**Background**

We supply control sets to a large maker of ready-to-fly gliders, small model aeroplanes and helicopters. It reopens our prices every year. We need an analog micro servo: it receives a pulse from the radio receiver and turns a four-arm horn to the matching angle, which moves a control surface through a pushrod.

**Goals**

- 0.275 N m at stall and 400 degrees a second at 4.8 V, drawing at most 0.7 A (3.4 W).
- Move and hold 0.85 kg on a pushrod 11 mm from the shaft, without a time limit.
- Neutral at a 1.52 ms pulse; 0.5 ms more or less turns the horn 45 degrees.
- At most 19 g, lead included.
- An ex-works price of €4.00 at 100,000 a year, with room to fall in later talks.
- A damaged drive train can be replaced with a small screwdriver.

**Constraints**

- The body drops, lead first, into a cut-out of 28.5 x 13.5 mm.
- At most 22 mm below the mounting face and 20 mm above it, fasteners included.
- Our rubber mounting bushes need 4.7 mm seats, 35.2 mm apart on the centre line, in a 2 mm thick flange. Each seat opens to the flange's end through a 2.7 mm slot.
- Customers' spare horns must fit: a 25-tooth spline, 4.9 mm over the teeth, with a central screw.
- Pushrods hook into 1.2 mm holes at 6, 8.5 and 11 mm from the shaft, on each arm.
- The lead ends in a three-pole socket at 2.54 mm pitch for 0.64 mm square pins: ground, supply in the middle, signal.
- Outdoor use in damp air, with grass dust, and up to 60 °C in a closed fuselage. No immersion.

---

**A ratio with almost no room**

I start with the motor, because price and mass narrow it quickly. A coreless motor would be lighter, but at €4.00 for the whole servo I take a three-pole iron-core motor: a 12 mm can with 10 mm flats, 12 mm long, 15,000 rpm unloaded, 2 mN m and 0.7 A at stall. At 4.8 V that is 3.4 W.

I allow 4% for the bridge's voltage drop and 0.91 efficiency for each of four gear meshes. Torque then needs a ratio of at least 0.275 / (0.002 × 0.96 × 0.91⁴) = 209. Speed allows at most 90,000 × 0.95 / 400 = 214, with 5% off for drag. I choose 9:49, 8:34, 7:25 and 7:18, which multiply to 212.5. That gives 0.28 N m and 402 degrees a second. Both margins are thin, so motor batches will need an incoming check.

**Two pins in a 13 mm case**

The cut-out allows a case of 28 x 13 mm, so wheels can be about 11 mm across. The simplest train uses one pin and lets a loose gear share the output's axis. The last mesh needs 7 mm centres for its coarse teeth, and this layout forces the same distance on two more meshes. With a wheel of 5.2 mm working radius, each gives 5.2 / 1.8 = 2.9. The total is 5.4 × 2.9³, or about 132, well short of 209.

So I use two pins. The output stands at X −6.5 from the case's middle, the long pin at 0.5 and the short pin at 6.9. The motor stands upright at 6.4, almost under the short pin. A small hood over the motor pinion therefore has to carry that pin.

At stall the output wheel's teeth carry 0.275 / 0.00504 = 55 N. Going back through the train, the tooth loads are about 23, 7 and 2 N. The modules follow them: 0.55, 0.4, 0.3 and 0.2 mm, with the last wheel 6.45 mm wide.

Brass gears would be stronger. But the output gear alone, with its shaft, has about 0.58 cm³, so brass would add 0.58 × (8.5 − 1.4) = 4.1 g and take a 17.5 g servo to 21.6 g. Moulded gears also serve the price. The first gear is nylon, between a brass pinion and an acetal wheel; the other three are unfilled acetal. With the last two wheels 2.95 and 5.35 mm wide, I estimate the tooth roots at 54 to 58 MPa at stall, against a yield of 67. If one tooth carries everything, the estimate reaches 69. So I make both wheels a fifth wider, 3.55 and 6.45 mm, which costs 1.7 mm of height and under half a gram. The roots then see 45 to 48 MPa, or 69 / 1.2 = 57.5 on one tooth. That thin margin is the price of the narrow case, and it needs a stall test. At 60 °C the warm motor gives about 13% less, which leaves 42 MPa with the load shared and 50 on one tooth, but acetal then yields at about 45. One tooth alone would fail, so before release the acetal gears need a stronger, dearer plastic, not yet chosen, and the stall test must be run there too.

The last mesh pushes the long pin sideways with 60 N. As a point load over the 13.5 mm between its supports, that alone gives about 156 N mm, or 920 MPa in a 1.2 mm pin. Soft wire would bend, so both pins are hardened bearing steel, held at both ends.

**The shaft that carries the pushrod**

A pushrod at stall pulls 25 N in the outer hole and 275 / 6 = 46 N in the inner one. The arm lies 5.95 mm above the bearing's middle. I fit one 5 x 8 x 2 mm ball bearing there. The shaft's lower end runs on a plain 3 mm post, since a second ball bearing would spend money where the post already does the job. With 6.05 mm between the two supports, the inner hole puts 46 × 12 / 6.05 = 91 N on the bearing, and up to 108 N with the mesh force. I still have to check this against the bearing's static rating.

The post can see 89 N, when mesh and pushrod work together. Standing free from the deck it would carry this at a lever of 9.35 mm, over 300 MPa in its hollow section. A gusset and a cross wall brace it up to 21.9 mm, which leaves 1.85 mm and 68 MPa. Glass-filled nylon, which breaks at about 100 MPa when damp, takes that at room temperature; a stall at 60 °C needs a test, and a post that fails it needs more glass.

The same cross wall is the end stop. A lug under the output wheel meets it 90 degrees either side of neutral, before the potentiometer's 220-degree track runs out.

The potentiometer sits directly under the output, and its flatted shaft keys into the gear. Driving it from a neighbouring gear would put tooth play inside the measurement. A crush rib in the key holds flat against flat.

The horn is acetal, with arms 1.5 mm thick. At the hub an arm is 5.65 mm wide, so 25 N × 7.5 mm gives 24 MPa.

**A case in three storeys**

Motor and potentiometer go in from below a deck, and the gears from above. A two-piece case would need that deck as a loose plate, one more fit between the pins and the motor. I mould the middle case with its deck, and put a cover on each end. All three are PA6-GF30, injection moulded with half a degree of draft, which suits 100,000 a year. The screw holes in the middle case are cored from both ends.

The height limits set the mounting face. The deck is 14.4 mm above the base and the horn screw's crown 38.1 mm. Tabs at deck level would leave 23.7 mm above them, against the 20 allowed. I put their underside at 19.1 mm, so the lower gears sit below the mounting face. The tabs belong to the top cover, which also holds the bearing, so the bearing's load goes straight to the mounts.

Two dowels on the middle case, one in a hole and one in a slot, align the top cover before pins and bearing enter it. The pin sockets, dowel holes and bearing seat need mould steel corrected to 0.01 mm after the first shots. That is closer than ordinary moulding, and it is a risk I accept to hold the gear centres without machining the case.

The 0.8 mm board lies under the potentiometer, soldered to its three legs. It carries an analog control chip, a four-MOSFET bridge and, on the edge beside the motor, a thermistor 0.4 mm from the can. Two short wires run under the motor to its tags. The lead leaves low at the output end through a rubber grommet, flush with the case so that it passes the cut-out. No wire crosses the moving joint.

**Building and opening it**

Both pins are pressed into the middle case. The motor with its pinion and then the potentiometer go in from below, on pegs that allow one position only, with adhesive. The board follows, with the lead and motor wires already soldered on and a drop of heat-conducting adhesive on the thermistor, which joins it to the motor's can. From above come the first, second and third gears, greased, and then the output gear with its bearing, with the potentiometer at neutral. The top cover, grommet and bottom cover close the case.

Four 1.4 x 23 mm screws pass through from below, reach 4.3 mm into the top cover and form their own threads there, so there are no inserts to buy. The horn, its screw and the label come last. To replace gears, one removes the horn and the four screws and lifts the top cover. The spare output gear comes with its bearing pressed on. The motor and potentiometer are glued, and are not meant to be changed.

**Against the brief**

- Stall torque: 0.28 N m calculated; to be tested, at 60 °C too, where 13% less leaves only 0.24. We must ask the maker whether 0.275 applies there; if so, it is missed and needs a stronger motor, which the board must hold to 0.7 A when cool.
- Speed: 402 degrees a second calculated; to be tested.
- Current: 0.7 A by the motor's rating; to be tested.
- Continuous load: 0.85 kg at 11 mm is 0.092 N m, a third of stall; motor heating and creep of the gear teeth to be tested.
- Pulse and angle: to be tested on the first boards.
- Mass: met, at about 17.5 g summed with the lead; the 1.5 g left below the limit covers the board's chip and bridge, solder, grease and adhesive.
- Price: not costed; quotes must show €4.00, and room below it, before release. The iron-core motor, moulded gears, single ball bearing and thread-forming screws serve it.
- Screwdriver repair: met for the moulded gears, missed for the pressed-in pins and for the brass pinion, which stays on the glued motor. For these, we sell the middle case as a spare with pins, motor, potentiometer, board and lead fitted, at a good part of the servo's price. The maker has yet to say whether that will do.
- Cut-out: met, with 0.25 mm a side at the widest point.
- Heights: met, 19.9 mm of 22 below the mounting face to the screw heads and 19 mm of 20 above it.
- Bush seats, spline, pushrod holes and plug: met, with 4.7 mm seats 35.2 mm apart, 25 teeth over 4.9 mm, 1.2 mm holes at 6, 8.5 and 11 mm, and three poles at 2.54 mm.
- Damp, dust and 60 °C: to be tested. Short lips at both seams, the grommet and the horn's hub over the collar hinder dust, but nothing is sealed.

The weak spots are known. There is no clutch, so a crash can strip teeth. At full current, a linkage that stays blocked can burn the motor, and the case may then burn someone too. So when the thermistor finds the can too hot, the board chops the motor's supply, fast enough for the winding to smooth it, and halves the current. That quarters the heat and leaves 0.12 N m at 60 °C, against 0.092 for 0.85 kg, though less in a hotter motor; a full cut would let a control surface go loose in flight. The sensor adds to the price, and a test at 60 °C must set its switching point and show that the load still moves and that a blocked motor and its case stay cool enough. Tooth backlash alone gives about 0.85 degrees at the horn; with pin and journal play I expect about 2.2. The output wheel clears the side walls by only 0.14 to 0.19 mm, and its tips may brush them at full stall when warm. Its sideways give must be worked out, and the cover's walls hollowed there if it uses up the gap.

We do not release the servo until it has passed the stall tests and the test with a blocked motor.

design.py (build123d, millimetres) builds the pieces and their assembly, and ends with product, the parts list, where each made piece names the folder of its shop programs. Its other words: bodies: what moves as one, the first standing still; joins: how the copies of a body hold; joints: a tree, each at 0 in the pose drawn; stops: copies that meet at the end of a range; couples: gears, screws, belts and cables; cables: drawn only; order: each copy with the way it comes from, and how far; show: about six seconds of the product at work; stands: false if it is held, hung or bolted down; mounted: what a wall, door or bench holds; yearly: how many are made in a year; spec: the ratings, loads, sizes and flows of such a product; drives: what moves each axis; tools: tool points with their payload. Part 1 of 2:

FILE: design.py
"""Analog micro servo with a four-arm horn. The case's frame: X away from the cable, Y across, Z up the output shaft."""

from collections import namedtuple
from math import acos, atan2, cos, pi, radians, sin, tan

from build123d import *


# Case
LENGTH, WIDTH, HEIGHT = 28.0, 13.0, 31.4
CORNER = 1.0
DRAFT = 0.5
LOWER_SEAM, UPPER_SEAM = 6.0, 19.1
WALL, ROOF = 0.8, 1.0
LEAD_IN = 0.3
ROOM_CORNER, INNER_R = 0.4, 0.25
LIP_PLAY = 0.1  # a side, at lips and pockets
PLAY = 0.05  # at locating faces
EDGE = 0.1  # small chamfers, and gaps inside bought units
SCREW_X, SCREW_Y = 12.4, 4.9
POST_R = 1.6  # round each case screw
SCREW_HOLE, SCREW_PILOT = 1.6, 1.2
# Two dowels on the middle case locate the top cover, one in a hole and one in a slot; they enter before the pins and the bearing do.
DOWEL_X, DOWEL_Y, DOWEL_D, DOWEL_H, DOWEL_PLAY, DOWEL_SLOT, DOWEL_BOSS_R = 12.7, 2.9, 1.0, 2.8, 0.01, 0.1, 1.1

# Gear train, 212.5 to 1, greased, from the motor on: a brass pinion, a nylon first gear, then three gears of unfilled acetal
# (homopolymer and copolymer in turn). shift: the pinion's, in modules; the wheel's teeth take the room that it and the backlash
# leave. The tips are radii. clearance: at the tips, in modules; the nylon wheel has more, since it swells in damp air.
# toward: the way from the pinion to its wheel. There is no clutch: a crash on the horn can strip teeth.
Stage = namedtuple("Stage", "centres module angle pinion wheel shift pinion_tip wheel_tip backlash clearance toward")
STAGE_1 = Stage(5.9, 0.2, 20, 9, 49, 0.45, 1.18, 5.1, 0.04, 0.35, 180)
STAGE_2 = Stage(6.4, 0.3, 20, 8, 34, 0.45, 1.61, 5.35, 0.03, 0.16, 0)
STAGE_3 = Stage(STAGE_2.centres, 0.4, 25, 7, 25, 0.2, 1.86, 5.27, 0.04, 0.16, 180)
STAGE_4 = Stage(7.0, 0.55, 22.5, 7, 18, 0.25, 2.6, 5.43, 0.055, 0.16, 180)
OUTPUT_X = -6.5
LONG_PIN_X = OUTPUT_X + STAGE_4.centres
SHORT_PIN_X = LONG_PIN_X + STAGE_3.centres
MOTOR_X = LONG_PIN_X + STAGE_1.centres
TRAVEL = 90  # each way, to the stops

# Heights in the gear room
DECK_TOP, DECK_UNDER = 14.4, 13.6
PINION_Z, PINION_FACE = 14.25, 1.4
GEAR_1_Z, GEAR_1_FACE, GEAR_1_HUB_D, GEAR_1_HUB_H, GEAR_1_RECESS_D = 14.6, 0.9, 6.8, 1.55, 3.1
GEAR_2_Z, GEAR_2_FACE, GEAR_2_TOP, GEAR_2_RECESS_D = 16.45, 1.45, 22.05, 5.9
GEAR_3_Z, GEAR_3_FACE, GEAR_3_TOP = 18.2, 3.55, 28.75
OUTPUT_Z, OUTPUT_FACE = 22.2, 6.45
END_PLAY, OUTPUT_END_PLAY = 0.2, 0.1  # the wheels still clear each other with both taken up
THRUST_D, THRUST_H, TOOTH_LEAD_IN = 1.9, 0.1, 0.2  # collar and chamfer on each compound gear's pinion
DIMPLES, DIMPLE_D, DIMPLE_DEPTH = 3, 1.1, 0.3  # for the stubs of each gear's gates
GEAR_1_GATE_R, GEAR_2_GATE_R, GEAR_3_GATE_R, OUTPUT_GATE_R = 2.7, 3.8, 2.4, 1.6
LONG_PIN_D, LONG_PIN_L, LONG_PIN_Z = 1.2, 17.2, 13.95
SHORT_PIN_D, SHORT_PIN_L, SHORT_PIN_Z = 1.0, 8.1, 16.1
# Bores, seats and dowel holes come off ground core pins, which are sized to 0.01 after the first shots.
# Each pin is pressed into the middle case, and enters its socket in the top cover size for size.
PIN_GRIP, GEAR_PLAY = 0.01, 0.04  # on the diameter: tight in the deck, free in the gears
PIN_BOSS_D, PIN_BOSS_TOP, HOOD_BOSS_TOP, PIN_FLOAT = 2.8, 15.45, 17.1, 0.2

# Top cover
COVER_L, COVER_W = 27.9, 12.9
LOW_SHOULDER, LOW_DECK, HIGH_SHOULDER = 28.2, 28.5, 31.1
SHOULDER_R, FOOT_R = 0.35, 0.45
LOW_PANEL_END, LOW_PANEL_W = 13.15, 11.1
HIGH_PANEL_INSET, PANEL_CORNER, PANEL_EDGE = 0.5, 0.5, 0.12
BOSS_R = 3.35
PIP_D, PIP_TOP, PIP_EDGE, PIP_FOOT = 2.8, 32.2, 0.4, 0.12
COLLAR_D, COLLAR_TOP, COLLAR_FOOT = 7.8, 31.7, 0.25
SHAFT_HOLE = 6.2
TAB_SPAN, TAB_T = 40.2, 2.0
KEYHOLE_PITCH, KEYHOLE_D, KEYHOLE_SLOT, KEYHOLE_LIP = 35.2, 4.7, 2.7, 0.2
RIB_Y, RIB_W, RIB_CREST_W, RIB_H, RIB_FOOT, RIB_TIP, RIB_EDGE = 5.85, 1.4, 1.3, 1.5, 17.1, 16.5, 0.2
LABEL_X, LABEL_L, LABEL_W, LABEL_T, LABEL_CORNER, LABEL_MARGIN = 9.0, 5.6, 9.6, 0.1, 0.2, 0.1
SEAT_Z = GEAR_3_TOP + END_PLAY  # the mouth of the bearing's seat and of the long pin's socket
SEAT_WALL, SEAT_LEAD_IN, SEAT_TIE_W, PIN_TIE_W = 0.9, 0.2, 4.5, 0.9
BOSS_ROOM_R, PINION_ROOM_R = 2.5, 2.72

# Middle case
ROOM_L, ROOM_W = 24.5, 9.5  # gear room
LIP_H, LIP_GAP = 0.9, 4.0
WHEEL_ROOM_R, WHEEL_1_ROOM_R = 5.5, 5.25
HOOD_X, HOOD_D, HOOD_CEILING, HOOD_TOP = 6.6, 4.8, 15.8, 16.9  # over the motor pinion
JOURNAL_D, JOURNAL_PLAY, JOURNAL_BORE, JOURNAL_TOP = 3.0, 0.07, 1.6, 25.3  # the output gear's lower bearing
GUSSET_T, GUSSET_CREST_T, GUSSET_FOOT_R, GUSSET_CREST_R = 1.0, 0.8, 6.1, 2.5
STOP_T, STOP_SPAN, STOP_BRACE, STOP_TOP = 1.6, 10.8, 3.1, 21.9  # the cross wall that the lug meets
PARTITION, POT_ROOM_END = 1.0, 0.2
POT_RIB_H, POT_RIB_L, POT_RIB_T = 3.0, 1.5, 0.9

# Bottom cover
BASE_L, BASE_W, BASE_EDGE = 27.7, 12.7, 0.35
FLOOR = 0.8
HEAD_RECESS, HEAD_RECESS_R = 0.4, 1.5
LEDGE_PITCH, LEDGE_L, LEDGE_W, LEDGE_GAP = 5.0, 1.6, 0.9, 0.1  # they catch the board in a knock
MOTOR_REST_D = 2.4  # it catches the motor

# Output shaft and horn
SPLINE_TEETH = 25  # the 5 mm, 25-tooth spline of micro servos (B25T), not the 6 mm one of standard servos
SPLINE_D, SPLINE_ROOT, SPLINE_Z, SPLINE_TOP = 4.9, 4.4, 31.9, 35.5
SPLINE_GRIP = 0.04  # on the diameter: the horn is a push fit
SHOULDER_D = 5.8  # under the bearing's inner ring
LUG_IN, LUG_OUT, LUG_W, LUG_H = 3.5, 5.2, 2.2, 1.3  # under the output wheel
HORN_PILOT, HORN_PILOT_DEPTH = 1.7, 5.9
HORN_ANGLE, HORN_ARMS = 45, 4
HORN_Z, HORN_TOP, ARM_T = 32.0, 36.5, 1.5
ARM_REACH, ARM_TIP_R, ARM_TAPER, ARM_NOTCH_R, ARM_EDGE = 13.0, 1.95, 6.5, 1.2, 0.15
HORN_HOLES, HORN_HOLE_D = (6.0, 8.5, 11.0), 1.2
HUB_D, RIM_BORE, RIM_H, RIM_FOOT = 7.0, 5.8, 0.9, 0.15
HORN_RIB_W, HORN_RIB_R, HORN_RIB_DROP = 0.6, 4.4, 2.2
HORN_SCREW_HOLE = 2.2
HORN_SCREW_TURN = 12

# Bought parts
BEARING_BORE, BEARING_D, BEARING_W, BEARING_Z = 5.0, 8.0, 2.0, 28.8  # MR85
BEARING_SPLIT, BEARING_GRIP, BEARING_PLAY = 6.0, 0.03, 0.01  # tight on the gear, snug in the cover
MOTOR_D, MOTOR_FLATS, MOTOR_L, MOTOR_SHAFT = 12.0, 10.0, 12.0, 1.0
MOTOR_NOSE_D, MOTOR_NOSE_H, MOTOR_NOSE_PLAY, MOTOR_TAIL_H, MOTOR_TAG_PITCH = 3.0, 0.5, 0.02, 0.3, 8.6
MOTOR_TAG_W, MOTOR_TAG_T, MOTOR_TAG_L, ARMATURE_D, ARMATURE_L = 0.7, 0.25, 0.6, 7.6, 6.5
PINION_BORE = 0.98  # pressed on the shaft
POT_W, POT_H, POT_CORNER = 9.0, 6.0, 2.0
POT_SHAFT, POT_FLAT, POT_SHAFT_TOP = 1.5, 1.1, 27.0
KEY_RIB_R, KEY_CRUSH = 0.25, 0.05  # crush rib in the output gear, which keeps flat on flat without play
POT_LEG_X, POT_LEG_PITCH, POT_LEG_D = 5.2, 2.5, 0.6
PEG_D, PEG_H, MOTOR_PEG, POT_PEG = 1.0, 0.7, (4.3, 0), (-3.0, 3.0)  # each seats in the deck one way round only
WIPER_D, WIPER_T, POT_SHAFT_FOOT = 6.8, 1.0, 5.0
CASE_SCREW_D, CASE_SCREW_L, CASE_HEAD_D, CASE_HEAD_RIM, CASE_HEAD_H = 1.4, 23.0, 2.7, 0.6, 1.16
HORN_SCREW_D, HORN_SCREW_L, HORN_HEAD_D, HORN_HEAD_RIM, HORN_HEAD_H = 2.0, 6.0, 5.1, 0.7, 1.6

# Board, lead and plug
BOARD_T, BOARD_W, BOARD_FROM, BOARD_TO = 0.8, 10.5, -11.8, 0.15
BOARD_Z = 2.4  # 1.6 over the floor, for parts of 1.45 at most
BOARD_TOP = BOARD_Z + BOARD_T
BOARD_GAP, BOARD_HOLE, LEG_TAIL = 0.25, 0.9, 0.6
SENSOR_W, SENSOR_L, SENSOR_T = 0.5, 1.0, 0.5  # thermistor on the board's edge, joined to the motor's can by adhesive
LEAD_PAD_X, LEAD_PAD_L = -10.2, 2.0
MOTOR_PAD_X, MOTOR_PAD_Y, MOTOR_PAD_L, MOTOR_WIRE_D = -1.1, 4.1, 1.4, 0.6
WIRE_D = 1.3
WIRE_PITCH = 1.35
WIRE_Z = BOARD_TOP + WIRE_D / 2 + PLAY
NOTCH_W, NOTCH_Z = 5.2, 2.0
FLANGE_W, FLANGE_T, FLANGE_DROP = 6.4, 1.1, 0.6  # the grommet's, shut in between the wall and the board
GROMMET_NOSE = (LENGTH - BASE_L) / 2  # flush with the middle case, which goes into a cut-out of 28.5 x 13.5
LEAD_STRAIGHT = 2.4  # outside the grommet
FLANGE_CORNER, SQUEEZE, LEAD_GRIP = 0.6, 0.4, 0.2  # the case presses the grommet, whose slot is tight on the lead
PLUG_PITCH, PLUG_L, PLUG_W, PLUG_T = 2.54, 14.0, 7.9, 2.6  # three-pole J servo plug for 0.64 square pins
PLUG_CELL_W, PLUG_CELL_T, PLUG_NOSE, PLUG_PIN_HOLE = 2.0, 1.7, 0.8, 1.0
PLUG_WINDOW_X, PLUG_WINDOW_L, PLUG_WINDOW_W, PLUG_KEY, PLUG_EDGE, PLUG_SLIT = 5.9, 1.8, 1.5, 0.8, 0.3, 0.3
CONTACT_L, PLUG_BARB = 11.5, 0.4

SCREW_PLACES = [(sx * SCREW_X, sy * SCREW_Y) for sx in (-1, 1) for sy in (-1, 1)]
DOWEL_PLACES = [(side * DOWEL_X, -side * DOWEL_Y) for side in (-1, 1)]
MOTOR_TAGS = [(side * MOTOR_TAG_PITCH / 2, 0) for side in (-1, 1)]
POT_LEGS = [(POT_LEG_X, k * POT_LEG_PITCH) for k in (-1, 0, 1)]
ON_BASE = (Align.CENTER, Align.CENTER, Align.MIN)
HANGING = (Align.CENTER, Align.CENTER, Align.MAX)


def level(z):
    return Plane.XY.offset(z)


def drawn_in(height):
    """What a drafted wall leans in over that height."""
    return height * tan(radians(DRAFT))


def drafted(outline, z_from, z_to):
    """The outline at z_from, extruded to z_to with its walls leaning in."""
    plane = Plane((0, 0, z_from), z_dir=(0, 0, z_to - z_from))
    with BuildPart() as prism:
        extrude(level(z_from) * outline, amount=abs(z_to - z_from), dir=plane.z_dir)
        draft(prism.faces().filter_by(lambda f: abs(f.normal_at().Z) < 0.5), plane, DRAFT)
    return prism.part


def case_outline(length, width):
    with BuildSketch() as outline:
        RectangleRounded(length, width, CORNER)
    return outline.sketch


def polar(r, angle):
    return (r * cos(angle), r * sin(angle))


def involute(angle):
    return tan(angle) - angle


def base_radius(stage, teeth):
    return stage.module * teeth / 2 * cos(radians(stage.angle))


def pinion_spread(stage):
    """Half the angle of a pinion's tooth on its base circle."""
    return (pi / 2 + 2 * stage.shift * tan(radians(stage.angle))) / stage.pinion + involute(radians(stage.angle))


def wheel_spread(stage):
    teeth = stage.pinion + stage.wheel
    working_angle = acos(base_radius(stage, teeth) / stage.centres)
    return (pi + teeth * (involute(working_angle) - stage.backlash / stage.centres / 2) - stage.pinion * pinion_spread(stage)) / stage.wheel


def gear_outline(stage, teeth, spread, tip, mating_tip, first):
    """Involute spur teeth, each root one arc that is tangent to both flanks; the first tooth stands at that angle."""
    base, pitch = base_radius(stage, teeth), 2 * pi / teeth
    slope = lambda r: acos(min(base / r, 1))
    half = lambda r: spread - involute(slope(r))
    gap = lambda r: pitch / 2 - half(r)
    root = lambda r: r * (cos(slope(r)) - sin(gap(r))) / cos(slope(r) + gap(r))
    foot = tip
    while root(foot) > stage.centres - mating_tip - stage.clearance * stage.module:
        foot -= 0.002
    flank = [base / cos(slope(foot) + k * (slope(tip) - slope(foot)) / 4) for k in range(5)]
    flank[0] = foot
    with BuildSketch() as outline:
        with BuildLine():
            for k in range(teeth):
                middle = radians(first) + k * pitch
                for side in (-1, 1):
                    for radii in (flank[:3], flank[2:]):
                        ThreePointArc(*[polar(r, middle + side * half(r)) for r in radii])
                Line(polar(tip, middle - half(tip)), polar(tip, middle + half(tip)))
                ThreePointArc(polar(foot, middle + half(foot)), polar(root(foot), middle + pitch / 2), polar(foot, middle + pitch - half(foot)))
        make_face()
    return outline.sketch


def pinion_outline(stage):
    return gear_outline(stage, stage.pinion, pinion_spread(stage), stage.pinion_tip, stage.wheel_tip, stage.toward)


def wheel_outline(stage):
    return gear_outline(stage, stage.wheel, wheel_spread(stage), stage.wheel_tip, stage.pinion_tip, stage.toward + 180 + 180 / stage.wheel)


def spline_outline(play, turn):
    pitch = 2 * pi / SPLINE_TEETH
    tooth = ((SPLINE_ROOT, -0.4), (SPLINE_D, -0.1), (SPLINE_D, 0.1), (SPLINE_ROOT, 0.4))
    with BuildSketch() as outline:
        Polygon(*[polar((d + play) / 2, radians(turn) + (k + at) * pitch) for k in range(SPLINE_TEETH) for d, at in tooth], align=None)
    return outline.sketch


def room_outline(length, width, gap=0.0, corner=0.0):
    """A room of the case, less its four screw posts."""
    with BuildSketch() as outline:
        Rectangle(length, width)
        with GridLocations(2 * (SCREW_X + POST_R), 2 * (SCREW_Y + POST_R), 2, 2):
            RectangleRounded(4 * POST_R + 2 * gap, 4 * POST_R + 2 * gap, POST_R + gap, mode=Mode.SUBTRACT)
        if corner:
            fillet(outline.vertices().filter_by(lambda v: abs(v.X) > length / 2 - 1e-3 or abs(v.Y) > width / 2 - 1e-3), corner)
    return outline.sketch


def tower_outline(inset):
    """The gear tower and the round boss over the last pinion."""
    with BuildSketch() as outline:
        with Locations(((LONG_PIN_X - COVER_L / 2) / 2, 0)):
            RectangleRounded(LONG_PIN_X + COVER_L / 2 - 2 * inset, COVER_W - 2 * inset, CORNER - inset)
        with Locations((LONG_PIN_X, 0)):
            Circle(BOSS_R - inset)
    return outline.sketch


def motor_outline(play):
    with BuildSketch() as outline:
        Circle(MOTOR_D / 2 + play)
        Rectangle(2 * MOTOR_D, MOTOR_FLATS + 2 * play, mode=Mode.INTERSECT)
    return outline.sketch


def flatted_outline(play):
    """The potentiometer shaft's keyed end."""
    with BuildSketch() as outline:
        Circle((POT_SHAFT + play) / 2)
        with Locations((POT_FLAT - POT_SHAFT / 2, 0)):
            Rectangle(POT_SHAFT, 2 * POT_SHAFT, align=(Align.MIN, Align.CENTER), mode=Mode.SUBTRACT)
    return outline.sketch


def socket(d, depth, lead_in=LEAD_IN / 2):
    """The room of a flat-bottomed hole with a lead-in, from z = 0 upward."""
    with BuildPart() as room:
        with BuildSketch(Plane.XZ):
            Polygon((0, 0), (d / 2 + lead_in, 0), (d / 2, lead_in), (d / 2, depth), (0, depth), align=None)
        revolve(axis=Axis.Z)
    return room.part


def edges_at(part, z):
    return part.edges().filter_by(lambda e: abs(e.bounding_box().min.Z - z) < 1e-3 and abs(e.bounding_box().max.Z - z) < 1e-3)


def cove(r):
    """The section of a blend at the foot of a wall, which stands on the left of the origin."""
    with BuildSketch() as section:
        with Locations((-r, 0)):
            Rectangle(2 * r, r, align=(Align.MIN, Align.MIN))
        with Locations((r, r)):
            Circle(r, mode=Mode.SUBTRACT)
    return section.sketch


def cross_recess(span, depth):
    """The room of a screw's cross recess, from z = 0 downward."""
    with BuildPart() as room:
        with BuildSketch():
            Rectangle(span, span / 3.5)
            Rectangle(span / 3.5, span)
            Rectangle(span / 2.2, span / 2.2, rotation=45)
        extrude(amount=-depth)
        Cone(span / 5, span / 1.9, depth, align=HANGING, mode=Mode.INTERSECT)
    return room.part


def make_top_cover():
    tab_top = UPPER_SEAM + TAB_T
    low_ceiling, high_ceiling = LOW_DECK - ROOF, HEIGHT - ROOF
    seat_r, short_seat_z = BEARING_D / 2 + SEAT_WALL, GEAR_2_TOP + END_PLAY
    boss_r = BOSS_R - drawn_in(LOW_DECK - UPPER_SEAM)
    with BuildPart() as tower:
        add(drafted(tower_outline(0), UPPER_SEAM, HIGH_SHOULDER))
        fillet(edges_at(tower, HIGH_SHOULDER), SHOULDER_R)
        extrude(level(HIGH_SHOULDER) * tower_outline(HIGH_PANEL_INSET), amount=HEIGHT - HIGH_SHOULDER)
        fillet(edges_at(tower, HEIGHT), PANEL_EDGE)
    with BuildPart() as ribs:
        for y in (-RIB_Y, RIB_Y):
            for z, reach, width in ((tab_top, RIB_FOOT, RIB_W), (tab_top + RIB_H, RIB_TIP, RIB_CREST_W)):
                with BuildSketch(level(z)):
                    with Locations((0, y)):
                        SlotOverall(2 * reach, width)
            loft(ruled=True)
        fillet(edges_at(ribs, tab_top + RIB_H), RIB_EDGE)
        add(drafted(case_outline(TAB_SPAN, COVER_W), UPPER_SEAM, HEIGHT), mode=Mode.INTERSECT)
    with BuildPart() as room:
        inside = room_outline(COVER_L - 2 * WALL, COVER_W - 2 * WALL, corner=ROOM_CORNER)
        add(drafted(inside, UPPER_SEAM, high_ceiling))
        fillet(edges_at(room, high_ceiling), INNER_R)
        with BuildSketch(level(UPPER_SEAM)):
            with Locations((LONG_PIN_X - WALL, 0)):
                Rectangle(LENGTH, 2 * WIDTH, align=(Align.MIN, Align.CENTER))
            with Locations((LONG_PIN_X, 0)):
                Circle(BOSS_ROOM_R, mode=Mode.SUBTRACT)
        extrude(amount=HEIGHT - UPPER_SEAM, mode=Mode.SUBTRACT)
        with BuildPart() as low_room:
            add(drafted(inside, UPPER_SEAM, low_ceiling))
            fillet(edges_at(low_room, low_ceiling), INNER_R)
            split(bisect_by=Plane.YZ.offset(LONG_PIN_X - WALL))
        with Locations((LONG_PIN_X, 0, UPPER_SEAM)):
            Cylinder(PINION_ROOM_R, SEAT_Z - UPPER_SEAM, align=ON_BASE)
        # the bearing's seat, a full ring that is tied to both walls and to the long pin's boss
        with BuildSketch(level(SEAT_Z)):
            with Locations((OUTPUT_X, 0)):
                Circle(seat_r)
                Rectangle(SEAT_TIE_W, WIDTH)
            with Locations((LONG_PIN_X, 0)):
                Circle(PIN_BOSS_D / 2)
                Rectangle(PIN_BOSS_D, PIN_TIE_W, align=(Align.MAX, Align.CENTER))
        extrude(amount=high_ceiling - SEAT_Z, mode=Mode.SUBTRACT)
        # bosses for the short pin and the dowels
        with Locations((SHORT_PIN_X, 0, short_seat_z)):
            Cone(PIN_BOSS_D / 2, PIN_BOSS_D / 2 + drawn_in(low_ceiling - short_seat_z), low_ceiling - short_seat_z, align=ON_BASE, mode=Mode.SUBTRACT)
        with Locations(*[(x, y, UPPER_SEAM) for x, y in DOWEL_PLACES]):
            Cone(DOWEL_BOSS_R, DOWEL_BOSS_R + drawn_in(HEIGHT - UPPER_SEAM), HEIGHT - UPPER_SEAM, align=ON_BASE, mode=Mode.SUBTRACT)
    with BuildPart() as cover:
        # label deck with its raised panel, and the gear tower
        add(drafted(case_outline(COVER_L, COVER_W), UPPER_SEAM, LOW_SHOULDER))
        fillet(edges_at(cover, LOW_SHOULDER), SHOULDER_R)
        with BuildSketch(level(LOW_SHOULDER)):
            with Locations((LOW_PANEL_END, 0)):
                RectangleRounded(LENGTH / 2, LOW_PANEL_W, PANEL_CORNER, align=(Align.MAX, Align.CENTER))
        extrude(amount=LOW_DECK - LOW_SHOULDER)
        fillet(edges_at(cover, LOW_DECK), PANEL_EDGE)
        add(tower.part)
        # blends at the foot of the boss and of the tower
        revolve(Plane.XZ * Pos(LONG_PIN_X + boss_r, LOW_DECK) * cove(FOOT_R), Axis((LONG_PIN_X, 0, 0), (0, 0, 1)))
        extrude(Plane.XZ * Pos(LONG_PIN_X - BOSS_R + boss_r, LOW_DECK) * cove(FOOT_R), amount=LOW_PANEL_W / 2 - PANEL_EDGE, both=True)
        # pip over the long pin, collar round the output
        with Locations((LONG_PIN_X, 0, HEIGHT)):
            Cylinder(PIP_D / 2, PIP_TOP - HEIGHT, align=ON_BASE)
        fillet(edges_at(cover, PIP_TOP), PIP_EDGE)
        revolve(Plane.XZ * Pos(LONG_PIN_X + PIP_D / 2, HEIGHT) * cove(PIP_FOOT), Axis((LONG_PIN_X, 0, 0), (0, 0, 1)))
        with Locations((OUTPUT_X, 0, HEIGHT)):
            Cylinder(COLLAR_D / 2, COLLAR_TOP - HEIGHT, align=ON_BASE)
        revolve(Plane.XZ * Pos(OUTPUT_X + COLLAR_D / 2, HEIGHT) * cove(COLLAR_FOOT), Axis((OUTPUT_X, 0, 0), (0, 0, 1)))
        # mounting tabs, their keyholes, root blends and ribs
        with BuildSketch(mode=Mode.PRIVATE) as tabs:
            RectangleRounded(TAB_SPAN, COVER_W, CORNER)
            with GridLocations(KEYHOLE_PITCH, 0, 2, 1):
                Circle(KEYHOLE_D / 2, mode=Mode.SUBTRACT)
            with GridLocations(TAB_SPAN, 0, 2, 1):
                Rectangle(TAB_SPAN - KEYHOLE_PITCH, KEYHOLE_SLOT, mode=Mode.SUBTRACT)
            fillet(tabs.vertices().filter_by(lambda v: abs(abs(v.Y) - KEYHOLE_SLOT / 2) < 1e-3), KEYHOLE_LIP)
        add(drafted(tabs.sketch, UPPER_SEAM, tab_top))
        for side in (Rot(0, 0, 0), Rot(0, 0, 180)):
            extrude(side * (Plane.XZ * Pos(COVER_L / 2 - drawn_in(TAB_T), tab_top) * cove(FOOT_R)), amount=RIB_Y, both=True)
        add(ribs.part)
        # recess for the label
        with BuildSketch(level(LOW_DECK)):
            with Locations((LABEL_X, 0)):
                RectangleRounded(LABEL_L + 2 * LABEL_MARGIN, LABEL_W + 2 * LABEL_MARGIN, LABEL_CORNER)
        extrude(amount=-LABEL_T, mode=Mode.SUBTRACT)
        # gear room, bearing seat, sockets of the pins and dowels, and screw pilots
        add(room.part, mode=Mode.SUBTRACT)
        with Locations((OUTPUT_X, 0, SEAT_Z)):
            add(socket(BEARING_D + BEARING_PLAY, BEARING_Z + BEARING_W + BEARING_PLAY - SEAT_Z, SEAT_LEAD_IN), mode=Mode.SUBTRACT)
            Cylinder(SHAFT_HOLE / 2, COLLAR_TOP, align=ON_BASE, mode=Mode.SUBTRACT)
        with Locations((LONG_PIN_X, 0, SEAT_Z)):
            add(socket(LONG_PIN_D, LONG_PIN_Z + LONG_PIN_L + PIN_FLOAT - SEAT_Z, LEAD_IN), mode=Mode.SUBTRACT)
        with Locations((SHORT_PIN_X, 0, short_seat_z)):
            add(socket(SHORT_PIN_D, SHORT_PIN_Z + SHORT_PIN_L + PIN_FLOAT - short_seat_z), mode=Mode.SUBTRACT)
        with BuildSketch(level(UPPER_SEAM)):
            with Locations(DOWEL_PLACES[0]):
                Circle((DOWEL_D + DOWEL_PLAY) / 2)
            with Locations(DOWEL_PLACES[1]):
                SlotCenterToCenter(DOWEL_SLOT, DOWEL_D + DOWEL_PLAY)
        extrude(amount=DOWEL_H + PIN_FLOAT, mode=Mode.SUBTRACT)
        with Locations(*[(x, y, UPPER_SEAM) for x, y in DOWEL_PLACES]):
            Cone(DOWEL_D / 2 + LEAD_IN / 2, DOWEL_D / 2 - LEAD_IN / 2, LEAD_IN, align=ON_BASE, mode=Mode.SUBTRACT)
        for x, y in SCREW_PLACES:
            depth = (low_ceiling if x > 0 else high_ceiling) - INNER_R - UPPER_SEAM
            with Locations((x, y, UPPER_SEAM)):
                Cone(SCREW_PILOT / 2, SCREW_PILOT / 2 - drawn_in(depth), depth, align=ON_BASE, mode=Mode.SUBTRACT)
                add(socket(SCREW_PILOT, 2 * LEAD_IN, LEAD_IN), mode=Mode.SUBTRACT)
    return cover.part


def make_middle_case():
    height = UPPER_SEAM - LOWER_SEAM
    lower_lip_z = LOWER_SEAM - LIP_H
    slack = LIP_PLAY + drawn_in(DECK_UNDER - BOARD_TOP)
    lower_lip = room_outline(BASE_L - 2 * (WALL + LIP_PLAY), BASE_W - 2 * (WALL + LIP_PLAY), LIP_PLAY)
    side_lip_from, side_lip_to = POST_R + LIP_PLAY + PLAY - SCREW_X, BOARD_TO - PARTITION
    with BuildPart() as case:
        add(drafted(case_outline(LENGTH, WIDTH), LOWER_SEAM, UPPER_SEAM))
        # lips inside both seams; the two lower side lips run on down and seat the board
        extrude(level(UPPER_SEAM) * room_outline(COVER_L - 2 * (WALL + LIP_PLAY), COVER_W - 2 * (WALL + LIP_PLAY), LIP_PLAY), amount=LIP_H)
        chamfer(edges_at(case, UPPER_SEAM + LIP_H), LEAD_IN)
        extrude(level(lower_lip_z) * lower_lip, amount=LIP_H)
        chamfer(edges_at(case, lower_lip_z), LEAD_IN)
        with BuildSketch(level(lower_lip_z)):
            with Locations((SCREW_X - POST_R / 4, 0)):
                Rectangle(LENGTH, WIDTH, align=(Align.MAX, Align.CENTER))
                Rectangle(WIDTH, LIP_GAP)
        extrude(amount=LIP_H, mode=Mode.SUBTRACT)
        with BuildSketch(level(BOARD_TOP)):
            with Locations((side_lip_from, 0)):
                Rectangle(side_lip_to - side_lip_from, BASE_W - 2 * (WALL + LIP_PLAY), align=(Align.MIN, Align.CENTER))
        extrude(amount=LOWER_SEAM - BOARD_TOP)
        chamfer(edges_at(case, BOARD_TOP), LEAD_IN)
        # gear room
        with BuildSketch(level(DECK_TOP)):
            add(room_outline(ROOM_L, ROOM_W, corner=ROOM_CORNER))
            with Locations((LONG_PIN_X, 0), (SHORT_PIN_X, 0)):
                Circle(WHEEL_ROOM_R)
            with Locations(*DOWEL_PLACES):
                Circle(DOWEL_D / 2 + LEAD_IN, mode=Mode.SUBTRACT)
        extrude(amount=UPPER_SEAM - DECK_TOP, mode=Mode.SUBTRACT)
        with BuildSketch(level(UPPER_SEAM)):
            Rectangle(ROOM_L, ROOM_W)
            with GridLocations(2 * SCREW_X, 2 * SCREW_Y, 2, 2):
                Rectangle(2 * (POST_R + LEAD_IN), 2 * (POST_R + LEAD_IN))
            with Locations((SHORT_PIN_X + WHEEL_ROOM_R, 0)):
                Rectangle(STAGE_3.centres + 1.5 * WHEEL_ROOM_R, WIDTH, align=(Align.MAX, Align.CENTER))
            with Locations(*DOWEL_PLACES):
                Rectangle(2 * (DOWEL_BOSS_R + LIP_PLAY), 2 * (DOWEL_BOSS_R + LIP_PLAY))
        extrude(amount=LIP_H, mode=Mode.SUBTRACT)
        # dowels
        with Locations(*[(x, y, UPPER_SEAM) for x, y in DOWEL_PLACES]):
            Cylinder(DOWEL_D / 2, DOWEL_H, align=ON_BASE)
        chamfer(edges_at(case, UPPER_SEAM + DOWEL_H), LEAD_IN / 2)
        # motor pocket and potentiometer room
        add(drafted(Pos(MOTOR_X, 0) * motor_outline(slack), BOARD_TOP, DECK_UNDER), mode=Mode.SUBTRACT)
        with BuildSketch(mode=Mode.PRIVATE) as pot_room:
            add(room_outline(ROOM_L, POT_W + 2 * slack, corner=ROOM_CORNER))
            with Locations((POT_ROOM_END, 0)):
                Rectangle(LENGTH, WIDTH, align=(Align.MIN, Align.CENTER), mode=Mode.SUBTRACT)
            with Locations((MOTOR_X, 0)):
                Circle(MOTOR_D / 2 + PARTITION, mode=Mode.SUBTRACT)
        add(drafted(pot_room.sketch, BOARD_TOP, DECK_UNDER), mode=Mode.SUBTRACT)
        for side in (-1, 1):
            x = OUTPUT_X + side * (POT_W / 2 + LIP_PLAY)
            with BuildSketch(Plane.XZ):
                Polygon((x, DECK_UNDER), (x, DECK_UNDER - POT_RIB_H + 2 * LEAD_IN), (x + side * LEAD_IN, DECK_UNDER - POT_RIB_H),
                        (x + side * POT_RIB_L, DECK_UNDER - POT_RIB_H), (x + side * POT_RIB_L, DECK_UNDER), align=None)
            extrude(amount=POT_RIB_T / 2, both=True)
        for axis_x, (x, y) in ((MOTOR_X, MOTOR_PEG), (OUTPUT_X, POT_PEG)):
            with Locations((axis_x + x, y, DECK_UNDER)):
                add(socket(PEG_D + PLAY, DECK_TOP - DECK_UNDER), mode=Mode.SUBTRACT)
        # post and journal of the output gear, braced by a gusset and by the cross wall that stops the lug
        with Locations((OUTPUT_X, 0, DECK_TOP)):
            Cone(JOURNAL_D / 2 + drawn_in(OUTPUT_Z - DECK_TOP), JOURNAL_D / 2, OUTPUT_Z - DECK_TOP, align=ON_BASE)
        with Locations((OUTPUT_X, 0, OUTPUT_Z)):
            Cylinder(JOURNAL_D / 2, JOURNAL_TOP - OUTPUT_Z, align=ON_BASE)
        chamfer(edges_at(case, JOURNAL_TOP), LEAD_IN / 2)
        for z, reach, thickness in ((DECK_TOP, GUSSET_FOOT_R, GUSSET_T), (STOP_TOP, GUSSET_CREST_R, GUSSET_CREST_T)):
            with BuildSketch(level(z)):
                with Locations((OUTPUT_X, 0)):
                    Rectangle(reach, thickness, align=(Align.MAX, Align.CENTER))
        loft(ruled=True)
        face = OUTPUT_X + LUG_W / 2 - drawn_in(OUTPUT_Z - LUG_H - DECK_TOP)
        with BuildSketch(mode=Mode.PRIVATE) as stops:
            with Locations((face, 0)):
                Rectangle(STOP_T, STOP_SPAN, align=(Align.MIN, Align.CENTER))
            Polygon((face, STOP_BRACE), (OUTPUT_X, JOURNAL_D / 3), (OUTPUT_X, -JOURNAL_D / 3), (face, -STOP_BRACE), align=None)
            with Locations((LONG_PIN_X, 0)):
                Circle(WHEEL_ROOM_R + PLAY, mode=Mode.SUBTRACT)
        add(drafted(stops.sketch, DECK_TOP, STOP_TOP))
        with Locations((OUTPUT_X, 0, DECK_UNDER)):
            Cone(JOURNAL_BORE / 2 + drawn_in(JOURNAL_TOP - DECK_UNDER), JOURNAL_BORE / 2, JOURNAL_TOP - DECK_UNDER, align=ON_BASE, mode=Mode.SUBTRACT)
            Cone(JOURNAL_BORE / 2 + 2 * LEAD_IN, JOURNAL_BORE / 2, 2 * LEAD_IN, align=ON_BASE, mode=Mode.SUBTRACT)
        # hood over the motor pinion, open toward the first gear
        with BuildSketch(mode=Mode.PRIVATE) as hood:
            with Locations((HOOD_X, 0)):
                Circle(HOOD_D / 2)
            with Locations((LONG_PIN_X, 0)):
                Circle(WHEEL_1_ROOM_R, mode=Mode.SUBTRACT)
        add(drafted(hood.sketch, DECK_TOP, HOOD_TOP))
        with Locations((MOTOR_X, 0, DECK_UNDER)):
            add(socket(MOTOR_NOSE_D + MOTOR_NOSE_PLAY, HOOD_CEILING - DECK_UNDER), mode=Mode.SUBTRACT)
        # bosses and sockets of the two pins
        with Locations((SHORT_PIN_X, 0, HOOD_TOP)):
            Cylinder(THRUST_D / 2 + EDGE, HOOD_BOSS_TOP - HOOD_TOP, align=ON_BASE)
        with Locations((LONG_PIN_X, 0, DECK_TOP)):
            Cylinder(PIN_BOSS_D / 2, PIN_BOSS_TOP - DECK_TOP, align=ON_BASE)
        for x, d, top, floor in ((LONG_PIN_X, LONG_PIN_D, PIN_BOSS_TOP, LONG_PIN_Z), (SHORT_PIN_X, SHORT_PIN_D, HOOD_BOSS_TOP, SHORT_PIN_Z)):
            with Locations(Location((x, 0, top), (180, 0, 0))):
                add(socket(d - PIN_GRIP, top - floor, EDGE), mode=Mode.SUBTRACT)
        # screw holes, cored from both ends
        with Locations(*[(x, y, LOWER_SEAM + height / 2) for x, y in SCREW_PLACES]):
            Cone(SCREW_HOLE / 2, SCREW_HOLE / 2 + drawn_in(height / 2), height / 2, align=ON_BASE, mode=Mode.SUBTRACT)
            Cone(SCREW_HOLE / 2 + drawn_in(height / 2), SCREW_HOLE / 2, height / 2, align=HANGING, mode=Mode.SUBTRACT)
    return case.part


def make_bottom_cover():
    with BuildPart() as cover:
        add(drafted(case_outline(BASE_L, BASE_W), LOWER_SEAM, 0))
        fillet(edges_at(cover, 0), BASE_EDGE)
        add(drafted(room_outline(BASE_L - 2 * WALL, BASE_W - 2 * WALL, corner=ROOM_CORNER), LOWER_SEAM, FLOOR), mode=Mode.SUBTRACT)
        fillet(edges_at(cover, FLOOR), INNER_R)
        # ledges under the board and a rest under the motor
        with Locations((OUTPUT_X, 0, FLOOR)):
            with GridLocations(LEDGE_PITCH, BASE_W - WALL - LEDGE_W, 2, 2):
                Box(LEDGE_L, LEDGE_W + WALL / 2, BOARD_Z - LEDGE_GAP - FLOOR, align=ON_BASE)
        with Locations((MOTOR_X, 0, FLOOR)):
            Cylinder(MOTOR_REST_D / 2, DECK_UNDER - MOTOR_L - MOTOR_TAIL_H - LEDGE_GAP - FLOOR, align=ON_BASE)
        # notch for the grommet
        with BuildSketch(Plane.YZ.offset(-BASE_L / 2)):
            Polygon((-NOTCH_W / 2, NOTCH_Z), (NOTCH_W / 2, NOTCH_Z), (NOTCH_W / 2 + PLAY, LOWER_SEAM), (-NOTCH_W / 2 - PLAY, LOWER_SEAM), align=None)
        extrude(amount=2 * WALL, mode=Mode.SUBTRACT)
        # corner recesses and holes of the case screws
        with BuildSketch():
            with GridLocations(2 * (SCREW_X + HEAD_RECESS_R), 2 * (SCREW_Y + HEAD_RECESS_R), 2, 2):
                RectangleRounded(4 * HEAD_RECESS_R, 4 * HEAD_RECESS_R, HEAD_RECESS_R)
        extrude(amount=HEAD_RECESS, mode=Mode.SUBTRACT)
        with Locations(*[(x, y, HEAD_RECESS) for x, y in SCREW_PLACES]):
            Cone(SCREW_HOLE / 2, SCREW_HOLE / 2 + drawn_in(LOWER_SEAM - HEAD_RECESS), LOWER_SEAM - HEAD_RECESS, align=ON_BASE, mode=Mode.SUBTRACT)
    return cover.part


def make_motor_pinion():
    with BuildPart() as pinion:
        extrude(pinion_outline(STAGE_1), amount=PINION_FACE)
        add(socket(PINION_BORE, PINION_FACE, EDGE), mode=Mode.SUBTRACT)
    return pinion.part


def compound_gear(wheel, face, pinion, height, pin_d, gate_r, hub=None, recess=None):
    """A wheel under a pinion. hub and recess: diameter and height; the gear rides on the recess's ceiling."""
    tip, top = pinion.pinion_tip, height - THRUST_H
    with BuildPart() as gear:
        extrude(pinion_outline(pinion), amount=top)
        with BuildSketch(Plane.XZ):
            Polygon((tip + EDGE, top), (tip + EDGE, top - TOOTH_LEAD_IN - EDGE), (tip - TOOTH_LEAD_IN, top), align=None)
        revolve(axis=Axis.Z, mode=Mode.SUBTRACT)
        Cylinder(THRUST_D / 2, height, align=ON_BASE)
        extrude(wheel_outline(wheel), amount=face)
        if hub:
            Cylinder(hub[0] / 2, hub[1], align=ON_BASE)
        if recess:
            Cylinder(recess[0] / 2, recess[1], align=ON_BASE, mode=Mode.SUBTRACT)
        with Locations((0, 0, recess[1] if recess else 0)):
            add(socket(pin_d + GEAR_PLAY, height, EDGE), mode=Mode.SUBTRACT)
        with PolarLocations(gate_r, DIMPLES):
            Cylinder(DIMPLE_D / 2, DIMPLE_DEPTH, align=ON_BASE, mode=Mode.SUBTRACT)
    return gear.part


def make_first_gear():
    return compound_gear(STAGE_1, GEAR_1_FACE, STAGE_2, GEAR_3_Z - GEAR_1_Z, LONG_PIN_D, GEAR_1_GATE_R,
                         hub=(GEAR_1_HUB_D, GEAR_1_HUB_H), recess=(GEAR_1_RECESS_D, PIN_BOSS_TOP - GEAR_1_Z))


def make_second_gear():
    return compound_gear(STAGE_2, GEAR_2_FACE, STAGE_3, GEAR_2_TOP - GEAR_2_Z, SHORT_PIN_D, GEAR_2_GATE_R, recess=(GEAR_2_RECESS_D, HOOD_BOSS_TOP - GEAR_2_Z))


def make_third_gear():
    return compound_gear(STAGE_3, GEAR_3_FACE, STAGE_4, GEAR_3_TOP - GEAR_3_Z, LONG_PIN_D, GEAR_3_GATE_R)


def make_output_gear():
    spline_z, top = SPLINE_Z - OUTPUT_Z, SPLINE_TOP - OUTPUT_Z
    with BuildPart() as gear:
        extrude(wheel_outline(STAGE_4), amount=OUTPUT_FACE)
        # shoulder and seat of the bearing, and the spline
        Cylinder(SHOULDER_D / 2, BEARING_Z - OUTPUT_Z, align=ON_BASE)
        Cylinder((BEARING_BORE + BEARING_GRIP) / 2, BEARING_Z + BEARING_W - OUTPUT_Z, align=ON_BASE)
        with Locations((0, 0, BEARING_Z + BEARING_W - OUTPUT_Z)):
            Cone((BEARING_BORE + BEARING_GRIP) / 2, SPLINE_D / 2 + PLAY / 2, SPLINE_Z - BEARING_Z - BEARING_W, align=ON_BASE)
        extrude(level(spline_z) * spline_outline(0, HORN_ANGLE), amount=top - spline_z)
        with BuildSketch(Plane.XZ):
            Polygon((SPLINE_D / 2 + PLAY, top), (SPLINE_D / 2 + PLAY, top - LEAD_IN - PLAY), (SPLINE_D / 2 - LEAD_IN, top), align=None)
        revolve(axis=Axis.Z, mode=Mode.SUBTRACT)
        # stop lug, under a blank sector that never meets the pinion
        with Locations((-LUG_IN, 0, -LUG_H)):
            Box(LUG_OUT - LUG_IN, LUG_W, OUTPUT_FACE + LUG_H, align=(Align.MAX, Align.CENTER, Align.MIN))
        # notches in the spline's end for the stubs of the gates
        with Locations((0, 0, top)):
            with PolarLocations(OUTPUT_GATE_R, DIMPLES):
                Box(SPLINE_D / 2, DIMPLE_D, DIMPLE_DEPTH, align=HANGING, mode=Mode.SUBTRACT)
        # lower bearing, key for the potentiometer, pilot for the horn screw
        add(socket(JOURNAL_D + JOURNAL_PLAY, JOURNAL_TOP + OUTPUT_END_PLAY - OUTPUT_Z), mode=Mode.SUBTRACT)
        with BuildSketch():
            add(flatted_outline(2 * PLAY))
            with Locations((KEY_CRUSH - KEY_RIB_R - POT_SHAFT / 2, 0)):
                Circle(KEY_RIB_R, mode=Mode.SUBTRACT)
        extrude(amount=POT_SHAFT_TOP + LEAD_IN - OUTPUT_Z, mode=Mode.SUBTRACT)
        with Locations(Location((0, 0, top), (180, 0, 0))):
            add(socket(HORN_PILOT, HORN_PILOT_DEPTH, LEAD_IN), mode=Mode.SUBTRACT)
    return gear.part


def make_horn():
    top = HORN_TOP - HORN_Z
    under = top - ARM_T
    tip, taper = ARM_REACH - ARM_TIP_R, radians(ARM_TAPER)
    touch = (tip + ARM_TIP_R * sin(taper), ARM_TIP_R * cos(taper))
    notch = (touch[1] + touch[0] * tan(taper)) / (1 + tan(taper))
    with BuildSketch() as arm:
        with BuildLine():
            Polyline(touch, (notch, notch), (0, 0), (notch, -notch), (touch[0], -touch[1]))
            ThreePointArc((touch[0], -touch[1]), (ARM_REACH, 0), touch)
        make_face()
    with BuildPart() as horn:
        with BuildSketch(level(under)) as star:
            with PolarLocations(0, HORN_ARMS):
                add(arm.sketch)
            fillet(star.vertices().filter_by(lambda v: abs(abs(v.X) - abs(v.Y)) < 1e-3), ARM_NOTCH_R)
        extrude(amount=ARM_T)
        fillet(edges_at(horn, top), ARM_EDGE)
        # hub, rim with the blend at its foot, and the four ribs between the arms
        Cylinder(HUB_D / 2, top + RIM_H, align=ON_BASE)
        fillet(edges_at(horn, top + RIM_H), ARM_EDGE)
        revolve(Plane.XZ * Pos(HUB_D / 2, top) * cove(RIM_FOOT), Axis.Z)
        with BuildSketch(Plane.XZ, mode=Mode.PRIVATE) as rib:
            Polygon((HUB_D / 2 - ARM_EDGE, under - HORN_RIB_DROP), (HORN_RIB_R, under), (HORN_RIB_R, top), (HUB_D / 2 - ARM_EDGE, top + RIM_H - ARM_EDGE), align=None)
        for k in range(HORN_ARMS):
            extrude(Rot(0, 0, (k + 0.5) * 360 / HORN_ARMS) * rib.sketch, amount=HORN_RIB_W / 2, both=True)
        with Locations((0, 0, top)):
            Cylinder(RIM_BORE / 2, RIM_H, align=ON_BASE, mode=Mode.SUBTRACT)
        # linkage holes, screw hole, and the splined socket with its lead-in
        for r in HORN_HOLES:
            with PolarLocations(r, HORN_ARMS):
                Hole(HORN_HOLE_D / 2)
        Hole(HORN_SCREW_HOLE / 2)
        extrude(spline_outline(-SPLINE_GRIP, 0), amount=SPLINE_TOP - HORN_Z, mode=Mode.SUBTRACT)
        Cone(SPLINE_D / 2 + 2 * PLAY, SPLINE_ROOT / 2 - PLAY, LEAD_IN + PLAY, align=ON_BASE, mode=Mode.SUBTRACT)
    return horn.part


def make_label():
    with BuildPart() as label:
        with BuildSketch():
            RectangleRounded(LABEL_L, LABEL_W, LABEL_CORNER)
        extrude(amount=LABEL_T)
    return label.part

def make_grommet():
    """The origin is where the middle wire passes the bottom cover's outer face."""
    top, foot = LOWER_SEAM - WIRE_Z, NOTCH_Z - WIRE_Z
    with BuildPart() as grommet:
        with BuildSketch(Plane.YZ.offset(-GROMMET_NOSE)):
            with Locations((0, top + SQUEEZE)):
                Rectangle(NOTCH_W, top + SQUEEZE - foot, align=(Align.CENTER, Align.MAX))
        extrude(amount=GROMMET_NOSE + WALL + PLAY)
        with BuildSketch(Plane.YZ.offset(WALL + PLAY)):
            with Locations((0, top)):
                RectangleRounded(FLANGE_W, top - foot + FLANGE_DROP, FLANGE_CORNER, align=(Align.CENTER, Align.MAX))
        extrude(amount=FLANGE_T)
        with BuildSketch(Plane.YZ):
            SlotCenterToCenter(2 * WIRE_PITCH, WIRE_D - LEAD_GRIP)
        extrude(amount=NOTCH_W, both=True, mode=Mode.SUBTRACT)
    return grommet.part


def board_outline():
    with BuildSketch() as outline:
        add(room_outline(LENGTH, BOARD_W, BOARD_GAP))
        with Locations((BOARD_FROM, 0)):
            Rectangle(BOARD_TO - BOARD_FROM, WIDTH, align=(Align.MIN, Align.CENTER), mode=Mode.INTERSECT)
    return outline.sketch


def make_board():
    with BuildPart() as board:
        extrude(board_outline(), amount=BOARD_T)
        with Locations(*[(OUTPUT_X + x, y) for x, y in POT_LEGS]):
            Hole(BOARD_HOLE / 2)
    return board.part


def make_temperature_sensor():
    with BuildPart() as sensor:
        Box(SENSOR_W, SENSOR_L, SENSOR_T, align=ON_BASE)
    return sensor.part


def make_motor_can():
    with BuildPart() as can:
        extrude(motor_outline(0), amount=-MOTOR_L)
        chamfer(edges_at(can, 0), LEAD_IN)
        with Locations((0, 0, MOTOR_NOSE_H)):
            Cylinder(MOTOR_NOSE_D / 2, MOTOR_NOSE_H + MOTOR_L + MOTOR_TAIL_H, align=HANGING)
        with Locations((0, 0, -MOTOR_L / 2)):
            Cylinder(ARMATURE_D / 2 + 2 * EDGE, ARMATURE_L + 2 * EDGE, mode=Mode.SUBTRACT)
        with Locations((0, 0, -MOTOR_L)):
            Cylinder((MOTOR_SHAFT + PLAY) / 2, 2 * MOTOR_L, align=ON_BASE, mode=Mode.SUBTRACT)
            with Locations(*MOTOR_TAGS):
                Box(MOTOR_TAG_T, MOTOR_TAG_W, MOTOR_TAG_L, align=HANGING)
        with Locations(MOTOR_PEG):
            Cylinder(PEG_D / 2, PEG_H, align=ON_BASE)
    return can.part


def make_motor_rotor():
    with BuildPart() as rotor:
        # three-pole armature
        with BuildSketch(level(-MOTOR_L / 2)):
            Circle(ARMATURE_D / 2)
            with PolarLocations(ARMATURE_D / 2, 3):
                Rectangle(ARMATURE_D / 2, MOTOR_SHAFT, mode=Mode.SUBTRACT)
        extrude(amount=ARMATURE_L / 2, both=True)
        with Locations((0, 0, -MOTOR_L)):
            Cylinder(MOTOR_SHAFT / 2, MOTOR_L + PINION_Z + PINION_FACE - DECK_UNDER, align=ON_BASE)
        chamfer(rotor.edges().group_by(Axis.Z)[-1], EDGE)
    return rotor.part


def make_potentiometer_body():
    with BuildPart() as body:
        with BuildSketch():
            RectangleRounded(POT_W, POT_W, POT_CORNER)
        extrude(amount=-POT_H)
        chamfer(edges_at(body, 0), LEAD_IN)
        with Locations(POT_PEG):
            Cylinder(PEG_D / 2, PEG_H, align=ON_BASE)
        # three legs, which leave the side and bend down
        with Locations(*[(x, y, POT_LEG_D - POT_H) for x, y in POT_LEGS]):
            Cylinder(POT_LEG_D / 2, POT_LEG_D + DECK_UNDER - POT_H - BOARD_Z + LEG_TAIL, align=HANGING)
            Box(POT_LEG_X - POT_W / 2 + POT_LEG_D, POT_LEG_D, POT_LEG_D, align=(Align.MAX, Align.CENTER, Align.MAX))
        Cylinder((POT_SHAFT + PLAY) / 2, POT_SHAFT_FOOT + EDGE, align=HANGING, mode=Mode.SUBTRACT)
        with Locations((0, 0, -POT_H / 2)):
            Cylinder(WIPER_D / 2 + EDGE, WIPER_T + 2 * PLAY, mode=Mode.SUBTRACT)
    return body.part


def make_potentiometer_shaft():
    key_z = JOURNAL_TOP - EDGE - DECK_UNDER
    with BuildPart() as shaft:
        with Locations((0, 0, -POT_SHAFT_FOOT)):
            Cylinder(POT_SHAFT / 2, POT_SHAFT_FOOT + key_z, align=ON_BASE)
        extrude(level(key_z) * flatted_outline(0), amount=POT_SHAFT_TOP - DECK_UNDER - key_z)
        chamfer(shaft.edges().group_by(Axis.Z)[-1], 2 * EDGE)
        # wiper carrier
        with Locations((0, 0, -POT_H / 2)):
            Cylinder(WIPER_D / 2, WIPER_T)
    return shaft.part


def ring(bore, outside):
    with BuildPart() as part:
        Cylinder(outside / 2, BEARING_W, align=ON_BASE)
        Hole(bore / 2)
        chamfer(part.edges().filter_by(GeomType.CIRCLE), EDGE)
    return part.part


def make_bearing_inner_ring():
    return ring(BEARING_BORE, BEARING_SPLIT)


def make_bearing_outer_ring():
    return ring(BEARING_SPLIT + PLAY, BEARING_D)


def gear_pin(d, length):
    with BuildPart() as pin:
        Cylinder(d / 2, length, align=ON_BASE)
        chamfer(pin.edges().filter_by(GeomType.CIRCLE), d / 10)
    return pin.part


def make_long_pin():
    return gear_pin(LONG_PIN_D, LONG_PIN_L)


def make_short_pin():
    return gear_pin(SHORT_PIN_D, SHORT_PIN_L)


def tapping_screw(d, length, head_d, rim, head_h):
    with BuildPart() as screw:
        with BuildSketch(Plane.XZ):
            with BuildLine():
                Polyline((0, head_h), (0, -length), (d / 4, -length), (d / 2, d / 2 - length), (d / 2, 0), (head_d / 2, 0), (head_d / 2, rim))
                TangentArc((0, head_h), (head_d / 2, rim), tangent=(1, 0))
            make_face()
        revolve(axis=Axis.Z)
        with Locations((0, 0, head_h)):
            add(cross_recess(0.58 * head_d, 0.85 * head_h), mode=Mode.SUBTRACT)
    return screw.part


def make_case_screw():
    return tapping_screw(CASE_SCREW_D, CASE_SCREW_L, CASE_HEAD_D, CASE_HEAD_RIM, CASE_HEAD_H)


def make_horn_screw():
    return tapping_screw(HORN_SCREW_D, HORN_SCREW_L, HORN_HEAD_D, HORN_HEAD_RIM, HORN_HEAD_H)


def make_plug_housing():
    """The mating face is at x = 0, and the wires leave toward +x."""
    with BuildPart() as housing:
        with BuildSketch(Plane.YZ):
            RectangleRounded(PLUG_W, PLUG_T, PLUG_EDGE)
            with Locations((-PLUG_W / 2, PLUG_T / 2 - PLUG_KEY / 2 - PLUG_EDGE)):
                Rectangle(2 * PLUG_KEY, PLUG_KEY)
        extrude(amount=PLUG_L)
        with GridLocations(0, PLUG_PITCH, 1, 3):
            Box(2 * PLUG_L, PLUG_PIN_HOLE, PLUG_PIN_HOLE, mode=Mode.SUBTRACT)
            with Locations((PLUG_NOSE, 0, 0)):
                Box(PLUG_L, PLUG_CELL_W, PLUG_CELL_T, align=(Align.MIN, Align.CENTER, Align.CENTER), mode=Mode.SUBTRACT)
            with Locations((PLUG_WINDOW_X, 0, 0)):
                Box(PLUG_WINDOW_L, PLUG_WINDOW_W, PLUG_T, align=ON_BASE, mode=Mode.SUBTRACT)
        # retaining fingers, each with a barb behind its contact's box
        with Locations((PLUG_WINDOW_X + PLUG_WINDOW_L, 0, 0)):
            with GridLocations(0, PLUG_PITCH, 1, 3):
                with GridLocations(0, PLUG_WINDOW_W - PLUG_SLIT, 1, 2):
                    Box(2 * PLUG_WINDOW_L, PLUG_SLIT, PLUG_T, align=ON_BASE, mode=Mode.SUBTRACT)
        tip = PLUG_WINDOW_X + PLUG_WINDOW_L / 2
        for k in (-1, 0, 1):
            with BuildSketch(Plane.XZ.offset(k * PLUG_PITCH)):
                Polygon((tip, PLUG_CELL_T / 2), (tip, PLUG_CELL_T / 2 - PLUG_BARB), (tip + PLUG_WINDOW_L, PLUG_CELL_T / 2), align=None)
            extrude(amount=PLUG_WINDOW_W / 2 - PLUG_SLIT, both=True)
    return housing.part


def make_plug_contact():
    box = PLUG_WINDOW_X + PLUG_WINDOW_L / 2 - PLUG_NOSE - PLAY
    with BuildPart() as contact:
        with BuildSketch(Plane.YZ):
            Rectangle(PLUG_CELL_W, PLUG_CELL_T)
            Rectangle(PLUG_PIN_HOLE, PLUG_PIN_HOLE, mode=Mode.SUBTRACT)
        extrude(amount=box)
        # open neck and crimp barrel
        with BuildSketch(Plane.YZ.offset(box)):
            Circle(PLUG_CELL_T / 2 - PLAY)
            Circle(WIRE_D / 2, mode=Mode.SUBTRACT)
        extrude(amount=CONTACT_L - box)
        with Locations((box, 0, 0)):
            Box(PLUG_WINDOW_L + PLUG_SLIT, PLUG_CELL_W, PLUG_CELL_T, align=(Align.MIN, Align.CENTER, Align.MIN), mode=Mode.SUBTRACT)
    return contact.part


HEEL = (SCREW_X + CASE_HEAD_D / 2, HEAD_RECESS - CASE_HEAD_RIM)
LEAN = atan2(TAB_SPAN / 2 - HEEL[0], UPPER_SEAM - HEEL[1])
STANCE = Plane((0, 0, HEEL[0] * cos(LEAN) - HEEL[1] * sin(LEAN)), x_dir=(0, -sin(LEAN), -cos(LEAN)), z_dir=(0, -cos(LEAN), sin(LEAN))).location


def place(x=0.0, y=0.0, z=0.0):
    return STANCE * Pos(x, y, z)


def at(*point):
    return list(place(*point).position)


def way(*direction):
    return list((place(*direction).position - STANCE.position).normalized())


# The lead's middle wire, in two turns from the grommet to the plug; the flat of the lead lies along the coil's axis.
COIL_AXIS = Vector(-0.7, 0.5, 0.5)
COIL = [(-21.7, 0.4, 4.6), (-25.8, 0.3, 4.3), (-29.8, 0.3, 2.2), (-32.2, 1.8, -2.0), (-32.1, 4.4, -5.0), (-30.0, 7.1, -6.7), (-26.5, 9.3, -6.7),
        (-22.6, 9.8, -5.3), (-19.1, 8.4, -3.2), (-17.4, 5.7, -0.8), (-18.0, 2.6, 1.0), (-21.0, -0.9, 1.4), (-25.0, -3.9, 0.4), (-28.8, -5.8, -2.1),
        (-32.6, -5.1, -6.7), (-34.0, -2.7, -10.0), (-33.7, 0.6, -11.9), (-32.1, 5.0, -12.1), (-29.1, 9.1, -9.9), (-25.5, 11.8, -6.6), (-20.9, 13.4, 0.2),
        (-18.2, 11.8, 5.1), (-16.9, 8.4, 8.1), (-16.6, 4.3, 9.8), (-16.4, 0.2, 10.7), (-16.9, -6.2, 11.2), (-18.5, -12.0, 8.3), (-19.5, -14.3, 3.5),
        (-19.8, -13.0, -0.8)]
PLUG = Plane((-25.7, 7.4, -4.0), x_dir=(0.36, -1, 0), z_dir=(0, 0, 1)).location


def wire(k, colour):
    """Wire k of the lead, from its pad on the board to its contact in the plug."""
    inside = [Vector(x, 0, WIRE_Z) for x in (LEAD_PAD_X, -BASE_L / 2, -BASE_L / 2 - LEAD_STRAIGHT)]
    ends = [(PLUG * Pos(x, -k * PLUG_PITCH)).position for x in (PLUG_L, CONTACT_L - PLUG_NOSE)]
    middle = [inside[-1], *map(Vector, COIL), (PLUG * Pos(PLUG_L, 0)).position]
    points = [(p + Vector(0, k * WIRE_PITCH), Vector(-1, 0, 0)) for p in inside]
    for before, here, after in zip(middle, middle[1:], middle[2:]):
        along = ((here - before).normalized() + (after - here).normalized()).normalized()
        across = (COIL_AXIS - along * COIL_AXIS.dot(along)).normalized()
        points.append((here + across * k * WIRE_PITCH, along))
    points += [(p, ends[1] - ends[0]) for p in ends]
    return {"d": WIRE_D, "finish": colour, "through": [["case", at(*p), way(*along)] for p, along in points]}


def motor_wire(side, colour):
    """From its pad under the board, between motor and floor, to a tag: the near one from +Y, the far one from -Y."""
    y, pad_z, low = side * MOTOR_PAD_Y, BOARD_Z - MOTOR_WIRE_D / 2, DECK_UNDER - MOTOR_L - MOTOR_WIRE_D / 2 - PLAY
    tag = MOTOR_X - side * MOTOR_TAG_PITCH / 2
    points = [((MOTOR_PAD_X, y, pad_z), (1, 0, 0)), ((MOTOR_X - MOTOR_TAG_PITCH / 2, y, low), (1, 0, 0))]
    if side > 0:
        points += [((tag + y / 2, y / 2, low), (0, -1, 0)), ((tag, 0, low), (-1, 0, 0))]
    else:
        points += [((tag + y, y, low), (1, 0, 0)), ((tag, 0, low), (0, 1, 0))]
    return {"d": MOTOR_WIRE_D, "finish": colour, "through": [["case", at(*p), way(*along)] for p, along in points]}
